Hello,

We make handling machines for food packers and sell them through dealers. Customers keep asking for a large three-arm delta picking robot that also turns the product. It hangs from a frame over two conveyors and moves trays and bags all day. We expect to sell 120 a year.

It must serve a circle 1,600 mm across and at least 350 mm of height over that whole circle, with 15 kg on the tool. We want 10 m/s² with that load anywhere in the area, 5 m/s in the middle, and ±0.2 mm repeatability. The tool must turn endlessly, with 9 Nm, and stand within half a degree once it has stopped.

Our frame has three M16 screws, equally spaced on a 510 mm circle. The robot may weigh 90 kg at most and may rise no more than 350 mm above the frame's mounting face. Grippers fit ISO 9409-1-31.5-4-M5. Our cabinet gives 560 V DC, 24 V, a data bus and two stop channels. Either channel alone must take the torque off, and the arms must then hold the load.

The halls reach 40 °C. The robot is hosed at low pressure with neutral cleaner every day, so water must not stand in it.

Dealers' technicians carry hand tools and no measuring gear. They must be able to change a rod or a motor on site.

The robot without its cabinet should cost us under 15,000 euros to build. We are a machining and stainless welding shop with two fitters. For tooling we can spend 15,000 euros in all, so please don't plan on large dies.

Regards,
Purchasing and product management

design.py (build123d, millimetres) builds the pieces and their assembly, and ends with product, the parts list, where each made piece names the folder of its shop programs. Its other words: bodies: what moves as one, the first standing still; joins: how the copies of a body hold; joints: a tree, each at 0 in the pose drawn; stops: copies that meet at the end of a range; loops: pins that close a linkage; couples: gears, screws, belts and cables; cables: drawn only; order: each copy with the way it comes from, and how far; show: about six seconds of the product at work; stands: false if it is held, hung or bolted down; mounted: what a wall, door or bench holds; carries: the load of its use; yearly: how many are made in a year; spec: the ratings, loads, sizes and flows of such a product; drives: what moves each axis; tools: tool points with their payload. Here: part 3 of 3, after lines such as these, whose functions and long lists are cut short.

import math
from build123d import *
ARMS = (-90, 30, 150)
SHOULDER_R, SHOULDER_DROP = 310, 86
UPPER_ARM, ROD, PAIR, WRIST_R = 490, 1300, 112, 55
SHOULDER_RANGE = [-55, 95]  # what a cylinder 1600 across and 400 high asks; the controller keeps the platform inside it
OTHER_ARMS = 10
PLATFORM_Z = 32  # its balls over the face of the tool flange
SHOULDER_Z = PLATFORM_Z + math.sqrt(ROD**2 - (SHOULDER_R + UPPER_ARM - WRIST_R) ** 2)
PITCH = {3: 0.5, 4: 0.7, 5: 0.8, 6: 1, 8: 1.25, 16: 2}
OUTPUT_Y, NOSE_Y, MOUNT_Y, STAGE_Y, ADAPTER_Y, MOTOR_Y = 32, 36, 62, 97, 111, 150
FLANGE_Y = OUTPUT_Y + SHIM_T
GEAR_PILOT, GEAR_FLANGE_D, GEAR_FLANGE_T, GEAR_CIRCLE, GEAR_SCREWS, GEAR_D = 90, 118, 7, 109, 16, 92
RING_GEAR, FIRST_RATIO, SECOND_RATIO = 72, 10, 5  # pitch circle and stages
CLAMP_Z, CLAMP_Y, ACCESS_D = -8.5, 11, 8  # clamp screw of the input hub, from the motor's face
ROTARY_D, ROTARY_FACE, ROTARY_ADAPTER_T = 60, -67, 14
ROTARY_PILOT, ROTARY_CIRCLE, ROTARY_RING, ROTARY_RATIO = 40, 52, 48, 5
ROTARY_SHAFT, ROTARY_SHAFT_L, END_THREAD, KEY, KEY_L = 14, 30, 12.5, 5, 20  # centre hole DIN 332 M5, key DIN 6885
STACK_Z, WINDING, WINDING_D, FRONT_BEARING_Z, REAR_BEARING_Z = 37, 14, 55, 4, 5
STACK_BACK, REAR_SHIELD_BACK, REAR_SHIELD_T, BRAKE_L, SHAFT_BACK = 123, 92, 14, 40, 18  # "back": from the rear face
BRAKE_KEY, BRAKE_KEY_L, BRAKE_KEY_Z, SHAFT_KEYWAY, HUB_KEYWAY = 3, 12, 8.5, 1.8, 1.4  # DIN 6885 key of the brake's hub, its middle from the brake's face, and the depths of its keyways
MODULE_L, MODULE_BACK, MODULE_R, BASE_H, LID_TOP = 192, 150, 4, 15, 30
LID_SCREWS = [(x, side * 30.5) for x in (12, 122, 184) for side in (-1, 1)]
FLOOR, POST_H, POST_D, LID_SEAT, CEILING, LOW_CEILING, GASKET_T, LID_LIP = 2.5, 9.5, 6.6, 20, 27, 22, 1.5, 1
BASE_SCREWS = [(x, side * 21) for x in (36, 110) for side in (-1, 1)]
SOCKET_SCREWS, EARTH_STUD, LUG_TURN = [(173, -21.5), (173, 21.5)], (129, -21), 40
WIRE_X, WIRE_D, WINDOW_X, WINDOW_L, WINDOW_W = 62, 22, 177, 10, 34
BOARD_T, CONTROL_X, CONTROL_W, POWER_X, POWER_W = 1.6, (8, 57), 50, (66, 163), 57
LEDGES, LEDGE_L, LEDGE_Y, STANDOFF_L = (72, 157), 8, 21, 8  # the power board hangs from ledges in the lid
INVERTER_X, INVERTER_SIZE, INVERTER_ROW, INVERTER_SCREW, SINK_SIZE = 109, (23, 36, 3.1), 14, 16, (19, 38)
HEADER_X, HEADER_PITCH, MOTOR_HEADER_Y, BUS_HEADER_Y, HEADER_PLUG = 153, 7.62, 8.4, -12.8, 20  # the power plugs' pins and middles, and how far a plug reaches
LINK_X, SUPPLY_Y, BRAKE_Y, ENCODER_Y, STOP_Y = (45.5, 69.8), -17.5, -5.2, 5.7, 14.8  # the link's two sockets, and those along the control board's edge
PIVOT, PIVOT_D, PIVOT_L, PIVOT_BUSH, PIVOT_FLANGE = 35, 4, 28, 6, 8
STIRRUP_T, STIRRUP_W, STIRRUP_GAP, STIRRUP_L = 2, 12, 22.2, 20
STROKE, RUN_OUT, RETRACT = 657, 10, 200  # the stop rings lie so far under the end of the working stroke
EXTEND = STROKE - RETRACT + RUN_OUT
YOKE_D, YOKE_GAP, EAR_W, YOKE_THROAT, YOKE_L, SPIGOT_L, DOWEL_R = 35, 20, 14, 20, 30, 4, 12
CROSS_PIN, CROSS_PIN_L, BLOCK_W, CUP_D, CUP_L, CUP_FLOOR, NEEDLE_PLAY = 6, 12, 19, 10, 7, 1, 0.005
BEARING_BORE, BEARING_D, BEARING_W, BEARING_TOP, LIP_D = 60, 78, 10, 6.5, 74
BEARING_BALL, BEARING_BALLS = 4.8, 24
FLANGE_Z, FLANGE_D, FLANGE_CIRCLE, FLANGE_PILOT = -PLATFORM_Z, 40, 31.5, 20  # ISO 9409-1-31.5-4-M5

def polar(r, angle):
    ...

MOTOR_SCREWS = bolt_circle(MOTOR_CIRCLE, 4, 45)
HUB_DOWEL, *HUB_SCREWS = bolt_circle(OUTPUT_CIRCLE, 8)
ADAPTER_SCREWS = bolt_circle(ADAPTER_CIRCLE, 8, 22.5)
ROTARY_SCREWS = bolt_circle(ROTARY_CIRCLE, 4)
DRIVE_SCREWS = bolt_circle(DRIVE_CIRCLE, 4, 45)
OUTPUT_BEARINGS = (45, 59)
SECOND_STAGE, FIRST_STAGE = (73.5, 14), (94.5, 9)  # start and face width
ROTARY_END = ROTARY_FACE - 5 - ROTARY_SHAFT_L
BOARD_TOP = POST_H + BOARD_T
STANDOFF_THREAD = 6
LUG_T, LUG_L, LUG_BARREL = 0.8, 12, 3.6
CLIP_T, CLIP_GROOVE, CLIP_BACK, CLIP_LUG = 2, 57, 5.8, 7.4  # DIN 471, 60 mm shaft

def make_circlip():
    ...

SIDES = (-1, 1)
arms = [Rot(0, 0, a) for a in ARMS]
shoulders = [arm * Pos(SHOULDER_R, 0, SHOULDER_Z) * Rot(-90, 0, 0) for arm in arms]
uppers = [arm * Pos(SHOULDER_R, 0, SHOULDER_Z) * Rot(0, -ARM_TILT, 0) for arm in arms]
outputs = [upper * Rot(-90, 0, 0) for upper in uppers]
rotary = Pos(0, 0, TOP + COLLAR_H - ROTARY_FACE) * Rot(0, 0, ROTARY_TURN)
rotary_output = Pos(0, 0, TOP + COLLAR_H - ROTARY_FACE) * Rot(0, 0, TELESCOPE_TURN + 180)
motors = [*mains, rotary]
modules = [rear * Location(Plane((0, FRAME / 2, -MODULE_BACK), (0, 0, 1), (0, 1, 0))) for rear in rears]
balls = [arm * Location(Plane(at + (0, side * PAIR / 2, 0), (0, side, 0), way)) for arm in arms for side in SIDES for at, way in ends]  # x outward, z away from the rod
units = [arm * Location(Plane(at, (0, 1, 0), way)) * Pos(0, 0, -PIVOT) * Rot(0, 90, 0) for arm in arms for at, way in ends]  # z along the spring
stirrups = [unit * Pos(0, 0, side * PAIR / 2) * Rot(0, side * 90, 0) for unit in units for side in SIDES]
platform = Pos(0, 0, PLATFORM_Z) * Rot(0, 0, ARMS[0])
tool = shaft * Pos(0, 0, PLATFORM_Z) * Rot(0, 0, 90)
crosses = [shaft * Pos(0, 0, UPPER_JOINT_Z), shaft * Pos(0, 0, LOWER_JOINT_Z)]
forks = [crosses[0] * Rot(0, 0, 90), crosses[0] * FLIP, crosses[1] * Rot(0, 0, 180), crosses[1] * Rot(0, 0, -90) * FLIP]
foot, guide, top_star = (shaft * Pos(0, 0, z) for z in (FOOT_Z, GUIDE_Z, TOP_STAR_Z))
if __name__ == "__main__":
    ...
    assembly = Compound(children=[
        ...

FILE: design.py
        tool * Pos(0, 0, BEARING_TOP - BEARING_W - CLIP_T) * make_circlip(),  # Circlip-1
    ])


# ======== The product
def names(piece, k=0, each=1):
    """The copies of a piece that belong to unit k, if every unit has so many."""
    return [f"{piece}-{k * each + n + 1}" for n in range(each)]


def one(piece, k=0):
    return f"{piece}-{k + 1}"


def of_motor(piece, k):
    """Pieces that the rotary axis has in a size of its own."""
    return one(piece, k) if k < 3 else one("Rotary " + piece.lower())


def point(frame, *at):
    return list((frame * Pos(*at)).position)


def way(frame, *along):
    return list((frame * Pos(*along)).position - frame.position)


def put(what, frame=None, along=(0, 0, 1), travel=60):
    step = {"put": [what] if isinstance(what, str) else what}
    return step | {"from": way(frame, *along), "travel": travel} if frame else step


def made(name, material, finish, **more):
    return {name: {"folder": name.lower().replace(" ", "_"), "material": material, "finish": finish, **more}}


def bought(name, sold_as, finish, material, grams, **more):
    return {name: {"bought": sold_as, "finish": finish, "material": material, "grams": grams, **more}}


def holes(d, points, z0, z1):
    return [{"male": False, "d": d, "pitch": PITCH[d], "from": [x, y, z0], "to": [x, y, z1]} for x, y in points]


WORLD, DOWNWARD = Pos(), (0, 0, -1)
STEEL, ALUMINIUM, ACETAL, TITANIUM = "stainless steel 304", "aluminium 6061-T6", "acetal (POM)", "titanium grade 2"
BRIGHT, BLACK, BLUE = "stainless steel", "#1b1b1b paint", "#24488f plastic"
GEARBOX = "two-stage planetary gearbox, high-torque flange output size 010, 50:1, 150 Nm rated, 300 Nm peak"
ROTARY_GEARBOX = "planetary gearbox, shaft output size 60, keyed shaft 14 h7, 5:1, 5 arcmin"
MAIN_KIT = "frameless servo motor 60 x 100, 560 V, 3.1 Nm, 11 Nm peak, 6000 rpm, thermistor with reinforced insulation"
ROTARY_KIT = "frameless servo motor 60 x 50, 560 V, 1.6 Nm, 6000 rpm, thermistor with reinforced insulation"
BRAKE, ROTARY_BRAKE = "spring-applied holding brake 24 V 11 W, two discs, 4.5 Nm, keyed hub 10 H7, pilots 50 h7 and 18 H7", "spring-applied holding brake 24 V 11 W, 1.8 Nm, keyed hub 10 H7, pilots 50 h7 and 18 H7"
ENCODER = "multiturn absolute encoder 36 mm, RS-485, pilot 18 h7"
HYBRID_SOCKET = "hybrid socket for DC bus 700 V 20 A, 24 V, field bus, two stop channels and brake release, IP65, finger-safe contacts (IPXXB), with two M4 brass inserts"
PLATFORM_BEARING = "stainless four-point ball bearing 60 x 78 x 10, food-grade solid lubricant"
CLAMP_THREAD = [{"male": False, "d": 4, "pitch": PITCH[4], "from": [-0.6, CLAMP_Y, CLAMP_Z], "to": [-9, CLAMP_Y, CLAMP_Z]}]
# Screws are stainless A2-70, the hub and gearbox screws A4-100, and the gearboxes' clamp screws steel 12.9. The hub dowels are h8.
# The motors' bearings have C3 clearance.
# All screws, nuts and ball studs go in with thread locker and the needle cups with retaining compound, the adapters' faces get flange sealant and the inverter's back thermal grease; none is listed
STANDARD = {
    "Gearbox screw": "ISO4762 M5x20", "Adapter screw": "ISO4762 M4x16", "Collar screw": "ISO4762 M5x25", "Rotary adapter screw": "ISO4762 M4x16", "Clamp screw": "ISO4762 M4x12",
    "Motor screw": "ISO4762 M5x20", "Shield screw": "ISO4762 M4x16", "Earth screw": "ISO4762 M4x8", "Brake screw": "ISO4762 M3x50", "Encoder screw": "ISO4762 M3x8",
    "Cover screw": "ISO7380 M4x16", "Module screw": "ISO7380 M4x10", "Socket screw": "ISO7380 M4x10", "Earth stud": "ISO7380 M4x10", "Board screw": "ISO4762 M3x6", "Lid screw": "ISO4762 M3x12",
    "Hub screw": "ISO4762 M6x20", "Inverter screw": "ISO7380 M3x8", "Stirrup nut": "ISO4035 M5", "Draw screw": "ISO4762 M5x65", "Draw nut": "ISO4035 M5", "Spring seat": "ISO7089 M5",
    "Tube screw": "ISO4762 M6x16", "Yoke screw": "ISO4762 M6x16", "Retainer screw": "ISO7380 M4x12", "End screw": "ISO4762 M5x12", "Drive screw": "ISO4762 M4x12", "Sealing screw": "ISO4026 M6x10",
    "Hub dowel": "ISO2338 6x14", "Pivot pin": "ISO2338 4x28", "Guide pin": "ISO2338 5x28", "Yoke dowel": "ISO2338 3x8", "Drive dowel": "ISO2338 3x8",
    "Front bearing inner": "BEARING 6202", "Front bearing outer": "BEARING 6202", "Rear bearing inner": "BEARING 6001", "Rear bearing outer": "BEARING 6001",
}

pieces = {name: {"bought": size, "finish": BRIGHT} for name, size in STANDARD.items()}
pieces["Clamp screw"]["finish"] = "blackened steel"
for name, size in (("Adapter O-ring", "43x1.5"), ("Cover O-ring", "57x1.5"), ("Shield O-ring", "57x1.5"), ("Slide O-ring", "18x1")):
    pieces[name] = {"bought": f"ORING {size}"}
for name in ("Base plate", "Bracket", "Web", "Gearbox ring", "Mounting boss", "Collar", "Arm hub", "Arm tube", "Arm cap", "Socket", "Rod tube", "Stirrup", "Spring sleeve", "Sleeve plug",
             "Drive hub", "Drive yoke", "Yoke", "Cross block", "Centre tube", "Centre plug", "Outer tube", "Tube plug"):
    pieces |= made(name, STEEL, BRIGHT)
for name in ("Motor adapter", "Rotary adapter", "Bearing shield", "Module lid", "Guide star", "Top star", "Foot star", "Retainer"):
    pieces |= made(name, ALUMINIUM, "aluminium")
for name in ("Front shield", "Rear cover", "Module base"):
    pieces |= made(name, ALUMINIUM, BLACK)
for name in ("Motor housing", "Rotary motor housing"):
    pieces |= made(name, "aluminium 6063-T6", BLACK)
for name in ("Motor shaft", "Rotary motor shaft"):
    pieces |= made(name, "alloy steel 42CrMo4", "steel")
for name in ("Liner", "Pivot bush"):
    pieces |= made(name, ACETAL, BLUE)
for name in ("Slide bush", "Centre bush"):
    pieces |= made(name, ACETAL, "#c9c9c2 plastic")
for name in ("Control board", "Power board"):
    pieces |= made(name, "FR4", "green plastic")
for entry in (
    made("Ball stud", "stainless steel 420", BRIGHT), made("Spring", STEEL, BRIGHT), made("Lid gasket", "rubber NBR", "black rubber"),
    made("Platform", TITANIUM, "titanium"), made("Tool flange", TITANIUM, "titanium"),
    bought("Gear housing", GEARBOX, "#6f6258 paint", "steel", 1330),
    bought("Gear input housing", GEARBOX, "#85868a paint", "steel", 520, threads=holes(4, ADAPTER_SCREWS, ADAPTER_Y, ADAPTER_Y - 12)),
    bought("Output seal", GEARBOX, "#26264a plastic", "rubber FKM", 20),
    bought("Output bearing", GEARBOX, "steel", "steel", 105),
    bought("Gear output", GEARBOX, "steel", "steel", 900, threads=holes(6, HUB_SCREWS, FLANGE_Y, FLANGE_Y + 15)),
    bought("Second planet", GEARBOX, "steel", "steel", 52),
    bought("Gear carrier", GEARBOX, "steel", "steel", 145),
    bought("First planet", GEARBOX, "steel", "steel", 50),
    bought("Gear input", GEARBOX, "steel", "steel", 80, threads=CLAMP_THREAD),
    bought("Input bearing", GEARBOX, "steel", "steel", 18),
    bought("Rotary gear housing", ROTARY_GEARBOX, BLACK, "steel", 650,
           threads=holes(5, ROTARY_SCREWS, ROTARY_FACE, ROTARY_FACE + 10) + holes(4, ROTARY_SCREWS, -ROTARY_ADAPTER_T, -ROTARY_ADAPTER_T - 11)),
    bought("Rotary output seal", ROTARY_GEARBOX, "black rubber", "rubber FKM", 3),
    bought("Rotary output bearing", ROTARY_GEARBOX, "steel", "steel", 55),
    bought("Rotary gear output", ROTARY_GEARBOX, "steel", "steel", 140, threads=holes(5, [(0, 0)], ROTARY_END, ROTARY_END + END_THREAD)),
    bought("Rotary planet", ROTARY_GEARBOX, "steel", "steel", 12),
    bought("Rotary gear input", ROTARY_GEARBOX, "steel", "steel", 80, threads=CLAMP_THREAD),
    bought("Rotary input bearing", ROTARY_GEARBOX, "steel", "steel", 18),
    bought("Friction shim", "diamond-coated friction shim for a 63 mm flange, friction 0.5", "zinc steel", "steel", 3),
    bought("Key", "parallel key DIN 6885 A 5 x 5 x 20", "steel", "steel", 4), bought("Brake key", "parallel key DIN 6885 A 3 x 3 x 12", "steel", "steel", 0.8),
    bought("Access plug", "push-in plug 8 mm", "grey plastic", "TPE", 0.4),
    bought("Stator", MAIN_KIT, "copper", "steel", 1650), bought("Rotor", MAIN_KIT, "blackened steel", "steel", 410),
    bought("Rotary stator", ROTARY_KIT, "copper", "steel", 940), bought("Rotary rotor", ROTARY_KIT, "blackened steel", "steel", 205),
    bought("Winding sleeve", "insulating tube 55 x 0.5, cut 17 long, aramid paper and polyimide film, class H, 10 kV", "#d8c58e plastic", "aramid paper", 1.4),
    bought("Shaft seal", "lip seal 15 x 30 x 5 FKM", "black rubber", "rubber FKM", 4),
    bought("Wave washer", "wave spring washer for a 28 mm bearing seat, 2.5 high when free, 45 N as fitted", "blackened steel", "spring steel", 1),
    bought("Bearing clip", "circlip DIN 472 35 x 1.5", "blackened steel", "spring steel", 3.5, flexible=True),
    bought("Brake", BRAKE, "zinc steel", "steel", 430), bought("Brake disc", BRAKE, "blackened steel", "steel", 40),
    bought("Rotary brake", ROTARY_BRAKE, "zinc steel", "steel", 430), bought("Rotary brake disc", ROTARY_BRAKE, "blackened steel", "steel", 30),
    bought("Encoder", ENCODER, "dark grey plastic", "aluminium", 60), bought("Encoder disc", ENCODER, "steel", "steel", 12),
    bought("Hybrid socket", HYBRID_SOCKET, "black plastic", "PA6-GF30 V0", 70, threads=holes(4, SOCKET_SCREWS, 0, -10)), bought("Latch stud", HYBRID_SOCKET, BRIGHT, "stainless steel", 0.6),
    bought("Module O-ring", "O-ring 100 x 1.5, laid in its groove", "black rubber", "rubber NBR", 0.7), bought("Socket O-ring", "O-ring 46 x 1.5, laid in its groove", "black rubber", "rubber NBR", 0.3),
    bought("Grommet", "push-in grommet for a 22 mm hole", "black rubber", "TPE", 0.8),
    bought("Earth lug", "toothed ring terminal M4, 1.5 mm2", "copper", "copper", 1),
    bought("Vent plug", "push-in pressure vent 6 mm, IP67", "black plastic", "TPE", 0.5),
    bought("Inverter", "three-phase IGBT module IM818-MCC, 1200 V, 10 A, DIP 36 x 23, with thermistor, 15 W loss at 560 V and 4 A", "black plastic", "PPS-GF40", 7),
    bought("Standoff", "hexagon standoff M3 x 8, male and female", BRIGHT, "stainless steel", 1.6,
           threads=holes(3, [(0, 0)], 0, STANDOFF_THREAD) + [thread | {"male": True} for thread in holes(3, [(0, 0)], STANDOFF_L, STANDOFF_L + STANDOFF_THREAD)]),
    bought("Light pipe", "light pipe 3 x 16 with a head", "clear", "PC", 0.1),
    bought("Buffer", "push-in rubber buffer 14 x 22", "black rubber", "rubber NBR", 4), bought("Stop ring", "rubber buffer ring for a 16 mm rod, 22 x 6", "black rubber", "rubber NBR", 1.4),
    bought("End washer", "washer ISO 7094 M5, 18 x 2", BRIGHT, "stainless steel", 3.6),
    bought("Cross pin", "dowel pin ISO 8734 6 x 12, stainless, hardened to 56 HRC and ground", BRIGHT, "stainless steel 420", 2.6),
    bought("Needle cup", "universal-joint needle cup 6 x 10 x 7, closed, sealed and greased, hardened, 1.6 kN static", "steel", "bearing steel 100Cr6", 2.4),
    bought("Platform bearing outer", PLATFORM_BEARING, "blackened steel", "stainless steel", 46), bought("Platform bearing inner", PLATFORM_BEARING, BRIGHT, "stainless steel", 39),
    bought("Platform bearing cage", PLATFORM_BEARING, "black plastic", "PA6-GF30", 3), bought("Platform bearing ball", PLATFORM_BEARING, BRIGHT, "stainless steel", 0.45),
    bought("Circlip", "circlip DIN 471 60 x 2", BRIGHT, "stainless spring steel 301", 13, flexible=True),
):
    pieces |= entry

bodies, joins, joints, loops, couples, drives = {"base": [one("Base plate")]}, [], [], [], [], []


def hinge(name, on, moves, frame, axis=(0, 0, 1), **more):
    joints.append({"name": name, "type": "hinge", "on": on, "moves": moves, "at": list(frame.position), "axis": way(frame, *axis), **more})


def join(how, first, *others):
    joins.extend([first, other, how] for other in others)


# The base is TIG welded in a jig. Then it is machined as one piece: the bosses' tops and the collar in one set-up, and from these each gearbox's seat.
# No weld bead is drawn
order = [put(one("Base plate")), put(one("Collar"), WORLD), put(names("Mounting boss", 0, 3), WORLD), put(names("Bracket", 0, 3), WORLD, DOWNWARD, 200)]
order += [put(one("Gearbox ring", k), shoulders[k], DOWNWARD) for k in range(3)] + [put(names("Web", 0, 3), WORLD, DOWNWARD, 200)]
join("weld", one("Base plate"), one("Collar"), *names("Mounting boss", 0, 3), *names("Bracket", 0, 3), *names("Web", 0, 3))
for k in range(3):
    join("weld", one("Bracket", k), one("Gearbox ring", k), one("Web", k))

# A shoulder's drive limits the torque to the gearbox's 300 Nm. 15 kg at the rim of the workspace asks 110 Nm at rest and 240 Nm at 10 m/s2; the brake holds 225 Nm.
# Motor and module shed 1.9 W/K, and the drive keeps the module under 85 C: it gives its 145 Nm (100 W) for good in a cell at 30 C, and derates to 130 Nm at 40 C. 110 Nm there bring it to 75 C.
for k, shoulder in enumerate(shoulders):
    fixed = [one("Gear housing", k), one("Gear input housing", k), one("Output seal", k), *names("Output bearing", k, 2), one("Input bearing", k)]
    output, carrier = [one("Gear output", k), *names("Second planet", k, 4)], [one("Gear carrier", k), *names("First planet", k, 3)]
    bodies[f"arm {k + 1}"], bodies[f"carrier {k + 1}"] = list(output), carrier
    hinge(f"shoulder {k + 1}", "base", f"arm {k + 1}", shoulder * Pos(0, 0, OUTPUT_BEARINGS[1]), range=SHOULDER_RANGE, after={f"shoulder {n + 1}": OTHER_ARMS for n in range(3) if n != k})
    hinge(f"carrier {k + 1}", "base", f"carrier {k + 1}", shoulder * Pos(0, 0, FIRST_STAGE[0]))
    couples.append({"follows": f"carrier {k + 1}", "drive": f"shoulder {k + 1}", "ratio": SECOND_RATIO, "between": [carrier[0], output[0]], "unit": True})
    couples.append({"follows": f"rotor {k + 1}", "drive": f"carrier {k + 1}", "ratio": FIRST_RATIO, "between": [one("Gear input", k), carrier[0]], "unit": True})
    drives.append({"joint": f"shoulder {k + 1}", "by": [one("Stator", k), one("Rotor", k)], "rated": 145, "peak": 300, "speed": 700, "brake": True})
    order += [put(fixed + output + carrier + [one("Gear input", k)], shoulder, travel=250), put(names("Gearbox screw", k, GEAR_SCREWS), shoulder), put(one("Adapter O-ring", k), shoulder),
              put(one("Motor adapter", k), shoulder, travel=150), put(names("Adapter screw", k, 8), shoulder)]
bodies["drive yoke"] = [one("Rotary gear output"), *names("Rotary planet", 0, 3)]
order += [put(bodies["drive yoke"] + [one(f"Rotary {part}") for part in ("gear housing", "output seal", "output bearing", "gear input", "input bearing")], WORLD),
          put(names("Collar screw", 0, 4), WORLD, DOWNWARD), put(one("Key"), rotary_output, (1, 0, 0), 8), put(one("Rotary adapter"), WORLD), put(names("Rotary adapter screw", 0, 4), WORLD)]
hinge("tool turn", "base", "drive yoke", rotary * Pos(0, 0, ROTARY_FACE + 8))
couples.append({"follows": "rotor 4", "drive": "tool turn", "ratio": ROTARY_RATIO, "between": [one("Rotary gear input"), one("Rotary gear output")], "unit": True})
drives.append({"joint": "tool turn", "by": [one("Rotary stator"), one("Rotary rotor")], "rated": 4.5, "peak": 9, "speed": 3600, "brake": True})

# Motors with their modules. Stator, winding sleeves and rotor are bonded with epoxy, and the bearing shield is shrunk in.
# The inverter is screwed to the lid and the power board to its standoffs before the pins are soldered, so that no joint is strained. The lid's plugs go in while it stands on its rear end.
# The wave washer is drawn as a flat ring of its fitted height, and the inverter's pins end on the board
for k, (motor, module) in enumerate(zip(motors, modules)):
    housing, spindle, hub = of_motor("Motor housing", k), of_motor("Motor shaft", k), of_motor("Gear input", k)
    sleeves = names("Winding sleeve", k, 2)
    carried = [of_motor("Rotor", k), one("Front bearing inner", k), one("Rear bearing inner", k), of_motor("Brake disc", k)]
    bodies[f"rotor {k + 1}"] = [spindle, hub, one("Clamp screw", k), one("Brake key", k), one("Encoder disc", k), one("Encoder screw", k), *carried]
    hinge(f"rotor {k + 1}", "base", f"rotor {k + 1}", motor * Pos(0, 0, FRONT_BEARING_Z + 5))
    join("glue", spindle, carried[0])
    join("press", spindle, *carried[1:])
    join("clamp", hub, spindle)
    join("glue", housing, of_motor("Stator", k))
    join("press", housing, one("Bearing shield", k))
    join("press", one("Front shield", k), one("Shaft seal", k))
    join("glue", of_motor("Stator", k), *sleeves)
    join("press", of_motor("Motor adapter", k) if k < 3 else one("Rotary adapter"), one("Access plug", k))
    join("press", one("Hybrid socket", k), one("Vent plug", k))
    join("press", one("Module base", k), one("Grommet", k))
    join("glue", one("Module lid", k), one("Light pipe", k))
    join("solder", one("Power board", k), one("Inverter", k))
    order += [
        {"group": f"shield {k + 1}", "steps": [put(one("Front shield", k)), put([carried[1], one("Front bearing outer", k)], motor, travel=30), put(one("Bearing clip", k), motor, travel=20),
                                               put(one("Shield O-ring", k), motor, travel=10)]},
        {"group": f"rotor {k + 1}", "steps": [put(spindle), put(carried[0], motor, travel=220), put(f"@shield {k + 1}", motor, DOWNWARD)]},
        {"group": f"stator {k + 1}", "steps": [put(of_motor("Stator", k)), put(sleeves[0], motor, DOWNWARD, 20), put(sleeves[1], motor, travel=20)]},
        {"group": f"lid {k + 1}", "steps": [put(one("Module lid", k)), *[put(what, module, DOWNWARD, 30) for what in (
            one("Inverter", k), names("Inverter screw", k, 2), names("Standoff", k, 4), one("Power board", k), names("Board screw", 2 * k + 1, 4))]]},
        {"group": f"motor {k + 1}", "steps": [
            put(housing), put(f"@stator {k + 1}", motor, DOWNWARD, 160), put(one("Bearing shield", k), motor, travel=100),
            put(f"@rotor {k + 1}", motor, DOWNWARD, 260), put(names("Shield screw", k, 4), motor, DOWNWARD), put(one("Shaft seal", k), motor, DOWNWARD),
            put([carried[2], one("Rear bearing outer", k)], motor, travel=100), put(one("Wave washer", k), motor, travel=100),
            put(one("Brake key", k)) | {"path": [way(motor, BRAKE_KEY, 0, 0), way(motor, 0, 0, 90)]},
            put([of_motor("Brake", k), carried[3]], motor, travel=90), put([one("Encoder", k), one("Encoder disc", k)], motor), put(names("Brake screw", k, 3), motor, travel=90),
            put(one("Encoder screw", k), motor), {"group": f"cover {k + 1}", "steps": [put(one("Rear cover", k)), put(one("Cover O-ring", k), motor, DOWNWARD, 10)]},
            put(f"@cover {k + 1}", motor), put(names("Cover screw", k, 4), motor), put(one("Earth screw", k), module), put(one("Module O-ring", k), module), put(one("Module base", k), module),
            put(names("Module screw", k, 4), module), put(one("Grommet", k), module), put(one("Earth lug", k), module), put(one("Earth stud", k), module),
            put(one("Socket O-ring", k), module, DOWNWARD, 10), put([one("Hybrid socket", k), *names("Latch stud", k, 2)], module, DOWNWARD),
            put(names("Socket screw", k, 2), module), put(one("Vent plug", k), motor),
            put(one("Control board", k), module), put(names("Board screw", 2 * k, 4), module),
            put(one("Lid gasket", k), module), put(f"@lid {k + 1}", module), put(names("Lid screw", k, len(LID_SCREWS)), module), put(one("Light pipe", k), module)]},
        put(f"@motor {k + 1}", motor, travel=150),
        *[put(screw) | {"path": [way(motor, 0, 0, 22), way(motor, 0.6 * x, 0.6 * y, 0)]} for screw, (x, y) in zip(names("Motor screw", k, 4), MOTOR_SCREWS)],
        put(one("Clamp screw", k), motor, (1, 0, 0)), put(one("Access plug", k), motor, (1, 0, 0), 10)]

# Upper arms: TIG welded in a jig, without glue, and the welds dressed flush. Seven screws on the shim hold 1100 Nm.
# At the hub the root pass melts the 1 mm root faces into the spigot, and three more passes fill the V, so the weld goes through the 8 mm butt. The V is drawn unfilled
# 15 kg at 10 m/s2 gives that weld a stress range of 21 MPa in the middle of the workspace and 36 MPa at the rim; a butt weld on a backing bears 41 MPa for 10 million cycles.
# The dowel is pressed into the welded arm on the bench, with the hub's cheek on the anvil, so that no press force passes the gearbox's bearings. The shim hangs on the dowel and the pilot.
# Each arm is zeroed, at build and after a change of motor, by laying its hub on a gauge pin in the gearbox ring and storing the encoder's count: 0.02 mm there is 0.03 degree.
for k, upper in enumerate(uppers):
    welded = [one(piece, k) for piece in ("Arm hub", "Arm tube", "Arm cap")]
    studs = [one("Ball stud", 4 * k + 2 * s) for s in (0, 1)]
    bodies[f"arm {k + 1}"] += welded + studs + [one("Hub dowel", k), one("Friction shim", k)] + names("Hub screw", k, 7)
    joins += [[a, b, "weld"] for a, b in zip(welded, welded[1:])]
    join("press", one("Arm hub", k), one("Hub dowel", k))
    order += [{"group": f"arm {k + 1}", "steps": [put(welded[0]), put(welded[1], upper, (1, 0, 0)), put(welded[2], upper, (1, 0, 0)), put(one("Hub dowel", k), outputs[k], travel=20),
                                                 *[put(stud, upper, (0, side, 0)) for stud, side in zip(studs, SIDES)], put(one("Friction shim", k), outputs[k], travel=20)]},
              put(f"@arm {k + 1}", outputs[k], DOWNWARD, 20), put(names("Hub screw", k, 7), outputs[k], DOWNWARD, 30)]

# Telescope between its two universal joints, whose inner yokes lie in one plane. The centre tube's welds are dressed flush, to pass its bush.
# Its yoke's thread vents it for welding, and is then shut by a set screw in thread sealant, so that no water stands in the tube
# The screw at each end of an outer tube keeps it from turning in its star: 9 Nm of friction against the 3 Nm that it carries.
# The controller keeps the platform, with its braking distance, inside the working stroke. The buffer and the stop rings are no crash stops: they take 4.8 J within what the needle cups bear,
# and the rated load brings them 0.8 J when it is let down on the brake release.
fork_names = [one("Drive yoke"), *names("Yoke", 0, 3)]
cups = [names("Needle cup", k, 2) for k in range(4)]
bodies["drive yoke"] += [fork_names[0], *cups[0], *names("Drive screw", 0, 4), *[one(piece) for piece in ("Key", "Drive hub", "Drive dowel", "End washer", "End screw")]]
bodies["centre shaft"] = [fork_names[1], *cups[1], one("Sealing screw"), one("Centre tube"), one("Centre plug"), one("Guide star"), one("Guide pin"), *names("Slide bush", 0, 3), *names("Slide O-ring", 0, 3)]
bodies["outer shaft"] = [fork_names[2], *cups[2], one("Top star"), one("Centre bush"), one("Foot star"), one("Buffer"), one("Yoke screw"), one("Yoke dowel"),
                         *names("Outer tube", 0, 3), *names("Stop ring", 0, 3), *names("Tube plug", 0, 6), *names("Tube screw", 0, 6)]
bodies["tool"] = [one("Tool flange"), fork_names[3], *cups[3], one("Yoke screw", 1), one("Yoke dowel", 1), one("Platform bearing inner"), one("Circlip")]
wrist_studs = [one("Ball stud", 2 * n + 1) for n in range(6)]
wrist_race = [one("Platform bearing outer"), one("Platform bearing cage"), *names("Platform bearing ball", 0, BEARING_BALLS)]
bodies["platform"] = [one("Platform"), *wrist_race, one("Retainer"), *names("Retainer screw", 0, 6), *wrist_studs]
for k, cross in enumerate(("upper cross", "lower cross")):
    bodies[cross] = [one("Cross block", k), *names("Cross pin", k, 4)]
    join("press", *bodies[cross])
for k, fork in enumerate(fork_names):
    join("press", fork, *cups[k])
join("press", one("Drive hub"), one("Drive dowel"))
join("weld", one("Centre tube"), fork_names[1], one("Centre plug"))
join("press", one("Guide star"), one("Guide pin"))
join("snap", one("Guide star"), *names("Slide bush", 0, 3))
join("snap", one("Top star"), one("Centre bush"))
join("press", one("Foot star"), one("Buffer"))
join("press", one("Tool flange"), one("Platform bearing inner"))
join("clamp", one("Retainer"), one("Platform bearing outer"))
for k in range(2):
    join("press", fork_names[k + 2], one("Yoke dowel", k))
    order.append({"group": fork_names[k + 2], "steps": [put(fork_names[k + 2]), put(one("Yoke dowel", k), forks[k + 2])]})
for k in range(3):
    join("weld", one("Outer tube", k), one("Tube plug", k), one("Tube plug", k + 3))
    join("press", one("Outer tube", k), one("Stop ring", k))
    order += [{"group": f"outer tube {k + 1}", "steps": [put(one("Outer tube", k)), put(one("Tube plug", k), WORLD, DOWNWARD), put(one("Tube plug", k + 3), WORLD)]},
              {"group": f"slide bush {k + 1}", "steps": [put(one("Slide bush", k)), put(one("Slide O-ring", k), WORLD, DOWNWARD, 30)]}]


def pin_steps(k, fork, *pins):
    """Two pins go into cross k through the eyes of a fork, and its two cups after them."""
    return [*[put(one("Cross pin", 4 * k + n), crosses[k] * Rot(0, 0, 90 * n), (1, 0, 0), 20) for n in pins], *[put(cup, forks[fork], (side, 0, 0), 12) for cup, side in zip(cups[fork], SIDES)]]


order += [
    {"group": "centre shaft", "steps": [put(fork_names[1]), put(one("Centre tube"), WORLD, DOWNWARD), put(one("Centre plug"), WORLD, DOWNWARD), put(one("Sealing screw"), WORLD)]},
    {"group": "top star", "steps": [put(one("Top star")), put(one("Centre bush"), WORLD)]},
    {"group": "guide star", "steps": [put(one("Guide star")), *[put(f"@slide bush {k + 1}", WORLD) for k in range(3)]]},
    {"group": "foot", "steps": [put(one("Foot star")), put("@" + fork_names[2], WORLD, DOWNWARD), put(one("Yoke screw"), WORLD), put(one("Buffer"), WORLD)]},
    {"group": "platform", "steps": [put(one("Platform")), *[put(stud, ball, (1, 0, 0), 15) for stud, ball in zip(wrist_studs, balls[1::2])],
                                    put([*wrist_race, one("Platform bearing inner")], WORLD, DOWNWARD), put(one("Tool flange"), WORLD),
                                    put(one("Circlip"), WORLD, DOWNWARD), put(one("Retainer"), WORLD, DOWNWARD), put(names("Retainer screw", 0, 6), WORLD, DOWNWARD)]},
    {"group": "telescope", "steps": [
        put("@centre shaft"), put("@top star", WORLD, DOWNWARD, 600), put("@guide star", WORLD, DOWNWARD), put(one("Guide pin"), guide, (-1, 0, 0), 40),
        put(names("Stop ring", 0, 3), WORLD, DOWNWARD, 20), *[put(f"@outer tube {k + 1}", WORLD, DOWNWARD, 600) for k in range(3)],
        put(names("Tube screw", 1, 3), WORLD, travel=20), put("@foot", WORLD, DOWNWARD), put(names("Tube screw", 0, 3), WORLD, DOWNWARD),
        put(one("Cross block"), WORLD), *pin_steps(0, 1, 0, 2), put(fork_names[0], WORLD), *pin_steps(0, 0, 1, 3),
        put(one("Cross block", 1), WORLD, DOWNWARD), *pin_steps(1, 2, 0, 2), put("@" + fork_names[3], WORLD, DOWNWARD), *pin_steps(1, 3, 1, 3)]},
    {"group": "drive hub", "steps": [put(one("Drive hub")), put(one("Drive dowel"), WORLD, DOWNWARD)]},
    *[put(what, WORLD, DOWNWARD) for what in ("@drive hub", one("End washer"), one("End screw"))],
    put("@telescope", WORLD, DOWNWARD, 200),
    *[put(screw) | {"path": [way(forks[0], 0, 0, -20), way(forks[0], 3 * x, 3 * y, 0)]} for screw, (x, y) in zip(names("Drive screw", 0, 4), DRIVE_SCREWS)],
    put("@platform", WORLD, DOWNWARD), put(one("Yoke screw", 1), WORLD, DOWNWARD)]
JOINT_RANGE = [-48, 48]
hinge("upper joint a", "drive yoke", "upper cross", crosses[0], (0, 1, 0), range=JOINT_RANGE)
hinge("upper joint b", "upper cross", "centre shaft", crosses[0], (1, 0, 0), range=JOINT_RANGE)
joints.append({"name": "telescope", "type": "slide", "on": "centre shaft", "moves": "outer shaft", "at": list(guide.position), "axis": DOWNWARD, "range": [-RETRACT, EXTEND]})
hinge("lower joint a", "outer shaft", "lower cross", crosses[1], (1, 0, 0), range=JOINT_RANGE)
loops += [{"between": ["lower cross", "tool"], "at": point(crosses[1], 0, side * (YOKE_GAP + CUP_L) / 2, 0), "axis": way(crosses[1], 0, 1, 0)} for side in SIDES]

# Spring units: the draw screw squeezes the spring in its sleeve, and so pulls the two stirrups together.
# A unit can shorten by 4.5 mm. The rods' bow and the play take 0.9 of that, which leaves 187 N; with 1 mm worn off each liner it still pulls 164 N.
# The screw slides only with that wear, or when the rods are spread by hand or a crash pops them off; at work the length stays, so each unit is one body
for n, unit in enumerate(units):
    left, right = names("Stirrup", n, 2)
    body = f"{('elbow', 'wrist')[n % 2]} spring {n // 2 + 1}"
    bodies[body] = [left, right, *names("Pivot bush", n, 4), *names("Draw nut", n, 2), *[one(piece, n) for piece in ("Spring sleeve", "Sleeve plug", "Stirrup nut", "Spring", "Spring seat", "Draw screw")]]
    for s, stirrup in enumerate((left, right)):
        join("snap", stirrup, *names("Pivot bush", 2 * n + s, 2))
    order.append({"group": body, "steps": [
        put(one("Spring sleeve", n)), *[put(one(piece, n), unit, DOWNWARD, 90) for piece in ("Spring", "Spring seat", "Draw screw", "Sleeve plug")],
        put(one("Draw nut", 2 * n), unit), put(right, unit), put(one("Draw nut", 2 * n + 1), unit), put(left, unit, DOWNWARD), put(one("Stirrup nut", n), unit, DOWNWARD),
        *[put(bush, frame, (0, side, 0), 10) for s, frame in enumerate(stirrups[2 * n:2 * n + 2]) for bush, side in zip(names("Pivot bush", 2 * n + s, 2), SIDES)]]})

# Rods: each pair makes a parallelogram between an arm and the platform. The springs alone hold the open sockets on their balls, and each ball holds its liner in.
# The welded rods are measured between two master balls, and paired within 0.1 mm.
for k, arm in enumerate(arms):
    rods = [f"rod {k + 1}{letter}" for letter in "ab"]
    for s, rod in enumerate(rods):
        n, elbow, wrist = 2 * k + s, balls[4 * k + 2 * s], balls[4 * k + 2 * s + 1]
        sockets, liners, pins = names("Socket", n, 2), names("Liner", n, 2), names("Pivot pin", n, 2)
        bodies[rod] = [one("Rod tube", n), *sockets, *liners, *pins]
        join("weld", one("Rod tube", n), *sockets)
        for socket, liner, pin in zip(sockets, liners, pins):
            join("press", socket, liner, pin)
        joints.append({"name": f"elbow {k + 1}{'ab'[s]}", "type": "ball", "on": f"arm {k + 1}", "moves": rod, "at": list(elbow.position), "axis": way(arm, 0, 1, 0),
                       "range": {"tilt": [-45, 45], "lean": [-45, 45], "turn": [-110, 40]}})
        if n:
            loops.append({"between": ["platform", rod], "type": "ball", "at": list(wrist.position)})
        else:
            joints.append({"name": "wrist", "type": "ball", "on": rod, "moves": "platform", "at": list(wrist.position), "axis": way(arm, 0, 1, 0),
                           "range": {"tilt": [-45, 45], "lean": [-45, 45], "turn": [-55, 55]}})
        order += [{"group": rod, "steps": [put(one("Rod tube", n)), put(sockets[0], elbow), put(sockets[1], wrist), put(liners, elbow, (-1, 0, 0), 20)]}, put("@" + rod, elbow, (1, 0, 0), 30)]
        for e, end in enumerate(("elbow", "wrist")):
            spring, pivot = f"{end} spring {k + 1}", (elbow, wrist)[e] * Pos(0, 0, -PIVOT)
            if s:
                loops += [{"between": [spring, rod], "at": point(pivot, 0, side * (STIRRUP_GAP / 2 + 1), 0), "axis": way(pivot, 0, 1, 0)} for side in SIDES]
            else:
                hinge(spring, rod, spring, pivot, (0, 1, 0), range=[-45, 45])
                order.append(put("@" + spring, arm, (0, 1, 0), 20))
            order.append(put(pins[e], units[2 * k + e], (0, 1, 0), 30))
hinge("flange", "platform", "tool", platform)

# Rails, which each axis takes from the cabinet through its hybrid socket; the cabinet, its hybrid cables and the guard round the robot are left out.
#   DC bus 560 V, fused in the cabinet: plug J1 of the power board, its 6.8 uF link, the inverter, and plug J2 with three 1 mm2 leads to the stator, 4 A rated and 10 A peak.
#     Optocouplers, a Hall sensor, an isolating amplifier and a converter with reinforced insulation stand over a 7 mm barrier between this side and all the others.
#     248 kohm across the link empty it from 700 V to 60 V in 4.1 s, and divide its voltage for the processor, which shuts the brake and stops under 450 V.
#     Comparators turn the inverter off at 750 V and at 100 C on its thermistor, by the fault line, on which the processor shuts the brake. Two suppressors clamp the link from 780 V.
#     A thermistor on the control board derates the drive from 80 C and trips it at 85 C.
#   24 V, 0.1 A: control board J1 and F1. It makes 5 V for the encoder (J2, RS-485) and 3.3 V. The bus and the encoder's line each have a TVS array at their socket.
#   Stop channels A and B, 24 V and 0.5 A at most, in a cable and a plug of their own (J5). The cell's stop button and guard doors open both, after the delay in which the drives brake (stop category 1).
#     A holds the return of the optocouplers that pass the inverter's gate signals, and feeds the brake's coil. B feeds the gate drivers' converter, and a second switch in the coil's return.
#     Either takes the torque off and lets the brake fall in (J3, with the winding's thermistor); the processor reads both back. A 33 V clamp makes the coil's current die in a few ms.
#   Brake release, 0.5 A from the same 24 V, both poles switched by a push button on the cabinet: J1. It needs neither the bus nor the stop channels, but it passes the processor's brake switch,
#     which shuts the brake whenever the encoder shows 10 degrees a second at the shoulder. So the load sinks in steps, at 0.26 m/s at most.
#   Earth: from the socket to a lug on a screw of its own in the motor's housing. The screw on each front shield takes the cell's bonding strap.
# All motors are fixed to the base, so no cable flexes. The ways are in a module's coordinates
FORTH, BACK, RISE = (1, 0, 0), (-1, 0, 0), (0, 0, 1)
WINDING_X, BRAKE_END = MODULE_BACK - STACK_BACK + WINDING, MODULE_BACK - REAR_SHIELD_BACK + REAR_SHIELD_T + BRAKE_L
DUCT_Z, UNDER_Z, PLUG_Z, HEADER_Z, AISLE_Y, OVER_Z = -8.8, 4.5, BOARD_TOP + 2, BOARD_TOP + 5.5, 24.5, 6.5
EDGE_X, GAP_X, PLUG_END = CONTROL_X[1] - 0.5, WIRE_X + 1.5, HEADER_X + HEADER_PLUG


def into_header(y):
    """The last bend of a lead, and its way through the plug."""
    return [((PLUG_END + 7, y, HEADER_Z - 6), RISE), ((PLUG_END + 1, y, HEADER_Z), BACK), ((HEADER_X + 1, y, HEADER_Z), BACK)]


def into_socket(y):
    """Up between the two boards, and into a socket on the control board's edge."""
    return [((GAP_X, y, PLUG_Z - 5.5), RISE), ((EDGE_X, y, PLUG_Z), BACK)]


def along_aisle(y):
    """From the hybrid socket along one wall, under the power board and over the heads of the floor's screws, to the control board."""
    side, (front, rear), low = math.copysign(1, y), LEDGES, FLOOR + 1.7
    wall = [(SOCKET_SCREWS[0][0] + 3, OVER_Z), (rear, low), (EARTH_STUD[0] + 4, OVER_Z), (BASE_SCREWS[-1][0], OVER_Z), (front + 22, low), (front + 3, low)]
    return [((WINDOW_X + 3, 12 * side, 0), RISE), ((WINDOW_X + 7, 17 * side, OVER_Z), (0, side, 0)), *[((x, AISLE_Y * side, z), BACK) for x, z in wall], *into_socket(y)]

def slack_loop(r, y):
    """From the hybrid socket in a half turn under the power board, which lets the lid be lifted."""
    x, middle = HEADER_X + 13, -10.5
    return [((WINDOW_X - 3, middle + r, 0), RISE), ((x, middle + r, OVER_Z), BACK), ((x - r, middle, OVER_Z), (0, -1, 0)), ((x, middle - r, OVER_Z), FORTH), *into_header(y)]


lug_end = Vector(EARTH_STUD) + Vector(polar(LUG_L, LUG_TURN))
looms = [(2, "black rubber", [((WINDING_X, 2.2 * k, DUCT_Z), FORTH), ((WIRE_X - 4, 2.2 * k, DUCT_Z), FORTH), ((WIRE_X + 3, 2.2 * k, -2), RISE), ((WIRE_X + 10, 2.2 * k, UNDER_Z + 1.5), FORTH),
                              ((INVERTER_X, y, UNDER_Z), FORTH), ((PLUG_END + 1, y, UNDER_Z), FORTH), *into_header(y)]) for k in (-1, 0, 1) for y in [MOTOR_HEADER_Y + k * HEADER_PITCH]]  # phases
looms += [(2, colour, slack_loop(r, BUS_HEADER_Y + side * HEADER_PITCH / 2)) for side, r, colour in zip(SIDES, (8.2, 6), ("#1b1b1b plastic", "#c0281e plastic"))]  # DC bus
looms += [
    (2, "#9bb52c plastic", [((WINDOW_X, -10, 0), (-0.4, 0, 0.9)), ((WINDOW_X - 9, -9, UNDER_Z - 0.3), BACK), ((lug_end.X + 16, -7, UNDER_Z - 0.3), BACK), ((lug_end.X, lug_end.Y, UNDER_Z), (*polar(-1, LUG_TURN), 0))]),  # earth
    (2.5, "grey rubber", along_aisle(SUPPLY_Y)),  # 24 V, bus, brake release
    (2, "#e0b020 plastic", along_aisle(STOP_Y)),  # stop channels
    (2.5, "dark grey plastic", [((BRAKE_END + 20, 6, -18), (-0.8, 0, 0.6)), ((BRAKE_END + 2, 6, DUCT_Z), BACK), ((GAP_X + 8, 6, DUCT_Z), BACK), ((GAP_X, 6, -1), RISE), *into_socket(ENCODER_Y)]),  # encoder
    (1.6, "#c0281e plastic", [((BRAKE_END - 4, -6, -11.7), (-0.8, 0, 0.6)), ((BRAKE_END - 14, -6, DUCT_Z), BACK), ((GAP_X + 8, -6, DUCT_Z), BACK), ((GAP_X, -6.5, -1), RISE), *into_socket(BRAKE_Y - 1.9)]),  # brake
    (1.6, "white plastic", [((WINDING_X, -4.5, DUCT_Z), FORTH), ((GAP_X - 8, -4.5, DUCT_Z), FORTH), ((GAP_X - 1, -4.5, -1), RISE), *into_socket(BRAKE_Y + 1.2)]),  # thermistor
    (1.2, "grey plastic", [((LINK_X[0], 0, BOARD_TOP + 4), RISE), ((LINK_X[0] - 10, -10, LOW_CEILING - 2), BACK), ((LINK_X[0] - 20, 0, LOW_CEILING - 2), (0, 1, 0)), ((LINK_X[0] - 10, 10, LOW_CEILING - 2), FORTH),
                           ((sum(LINK_X) / 2 + 4, 1, CEILING - 3), FORTH), ((LINK_X[1], 0, BOARD_TOP + 4), DOWNWARD)]),  # link between the boards, with a loop to lift the lid
]
cables = [{"d": d, "finish": finish, "through": [["base", point(module, *at), way(module, *heading)] for at, heading in route]} for module in modules for d, finish, route in looms]


def pose(x, y, z, turn):
    """Joint values that put the platform at x, y and z from where it is drawn."""
    move = {"tool turn": turn}
    for k, a in enumerate(ARMS):
        out, across, _ = Vector(x, y).rotate(Axis.Z, -a)
        out, down = out + WRIST_R - SHOULDER_R, SHOULDER_Z - PLATFORM_Z - z
        reach = math.hypot(out, down)
        move[f"shoulder {k + 1}"] = round(math.degrees(math.atan2(down, out) - math.acos((reach**2 + across**2 + UPPER_ARM**2 - ROD**2) / (2 * UPPER_ARM * reach))), 1)
    return move


PICK, PLACE, BELT, LIFT = (-520, -120), (480, 320), -220, -40
product = {
    "name": "Four-axis delta picking robot, 1600 mm",
    "yearly": 120,
    "pieces": pieces,
    "bodies": bodies,
    "joins": joins,
    "joints": joints,
    "stops": [{"joint": "telescope", "at": -RETRACT, "between": [one("Buffer"), one("Centre plug")]}, {"joint": "telescope", "at": EXTEND, "between": [one("Stop ring"), one("Slide bush")]}],
    "loops": loops,
    "couples": couples,
    "drives": drives,
    "tools": [{"on": one("Tool flange"), "at": point(tool, 0, 0, FLANGE_Z), "payload_kg": 15}],
    "carries": [{"on": [one("Tool flange")], "newtons": 150}],
    "cables": cables,
    "order": order,
    "show": [{"move": pose(*at, z, turn), "seconds": seconds} for at, z, turn, seconds in (
        (PICK, LIFT, 0, 0.9), (PICK, BELT, 0, 0.5), (PICK, LIFT, 0, 0.5), ((0, 100), 60, 90, 0.7), (PLACE, LIFT, 180, 0.7), (PLACE, BELT, 180, 0.5), (PLACE, LIFT, 180, 0.5),
        ((0, 620), BELT, 270, 0.8), ((0, 0), 0, 360, 1))],
    "stands": False,
    "mounted": names("Mounting boss", 0, 3),
    "spec": {"grams": 79000,
             "volts": 560, "loads": [{"joint": "tool turn", "newton_metres": 9}], "mates": [[one("Mounting boss"), "M16"], [one("Tool flange"), "PCD 31.5"]]},
}
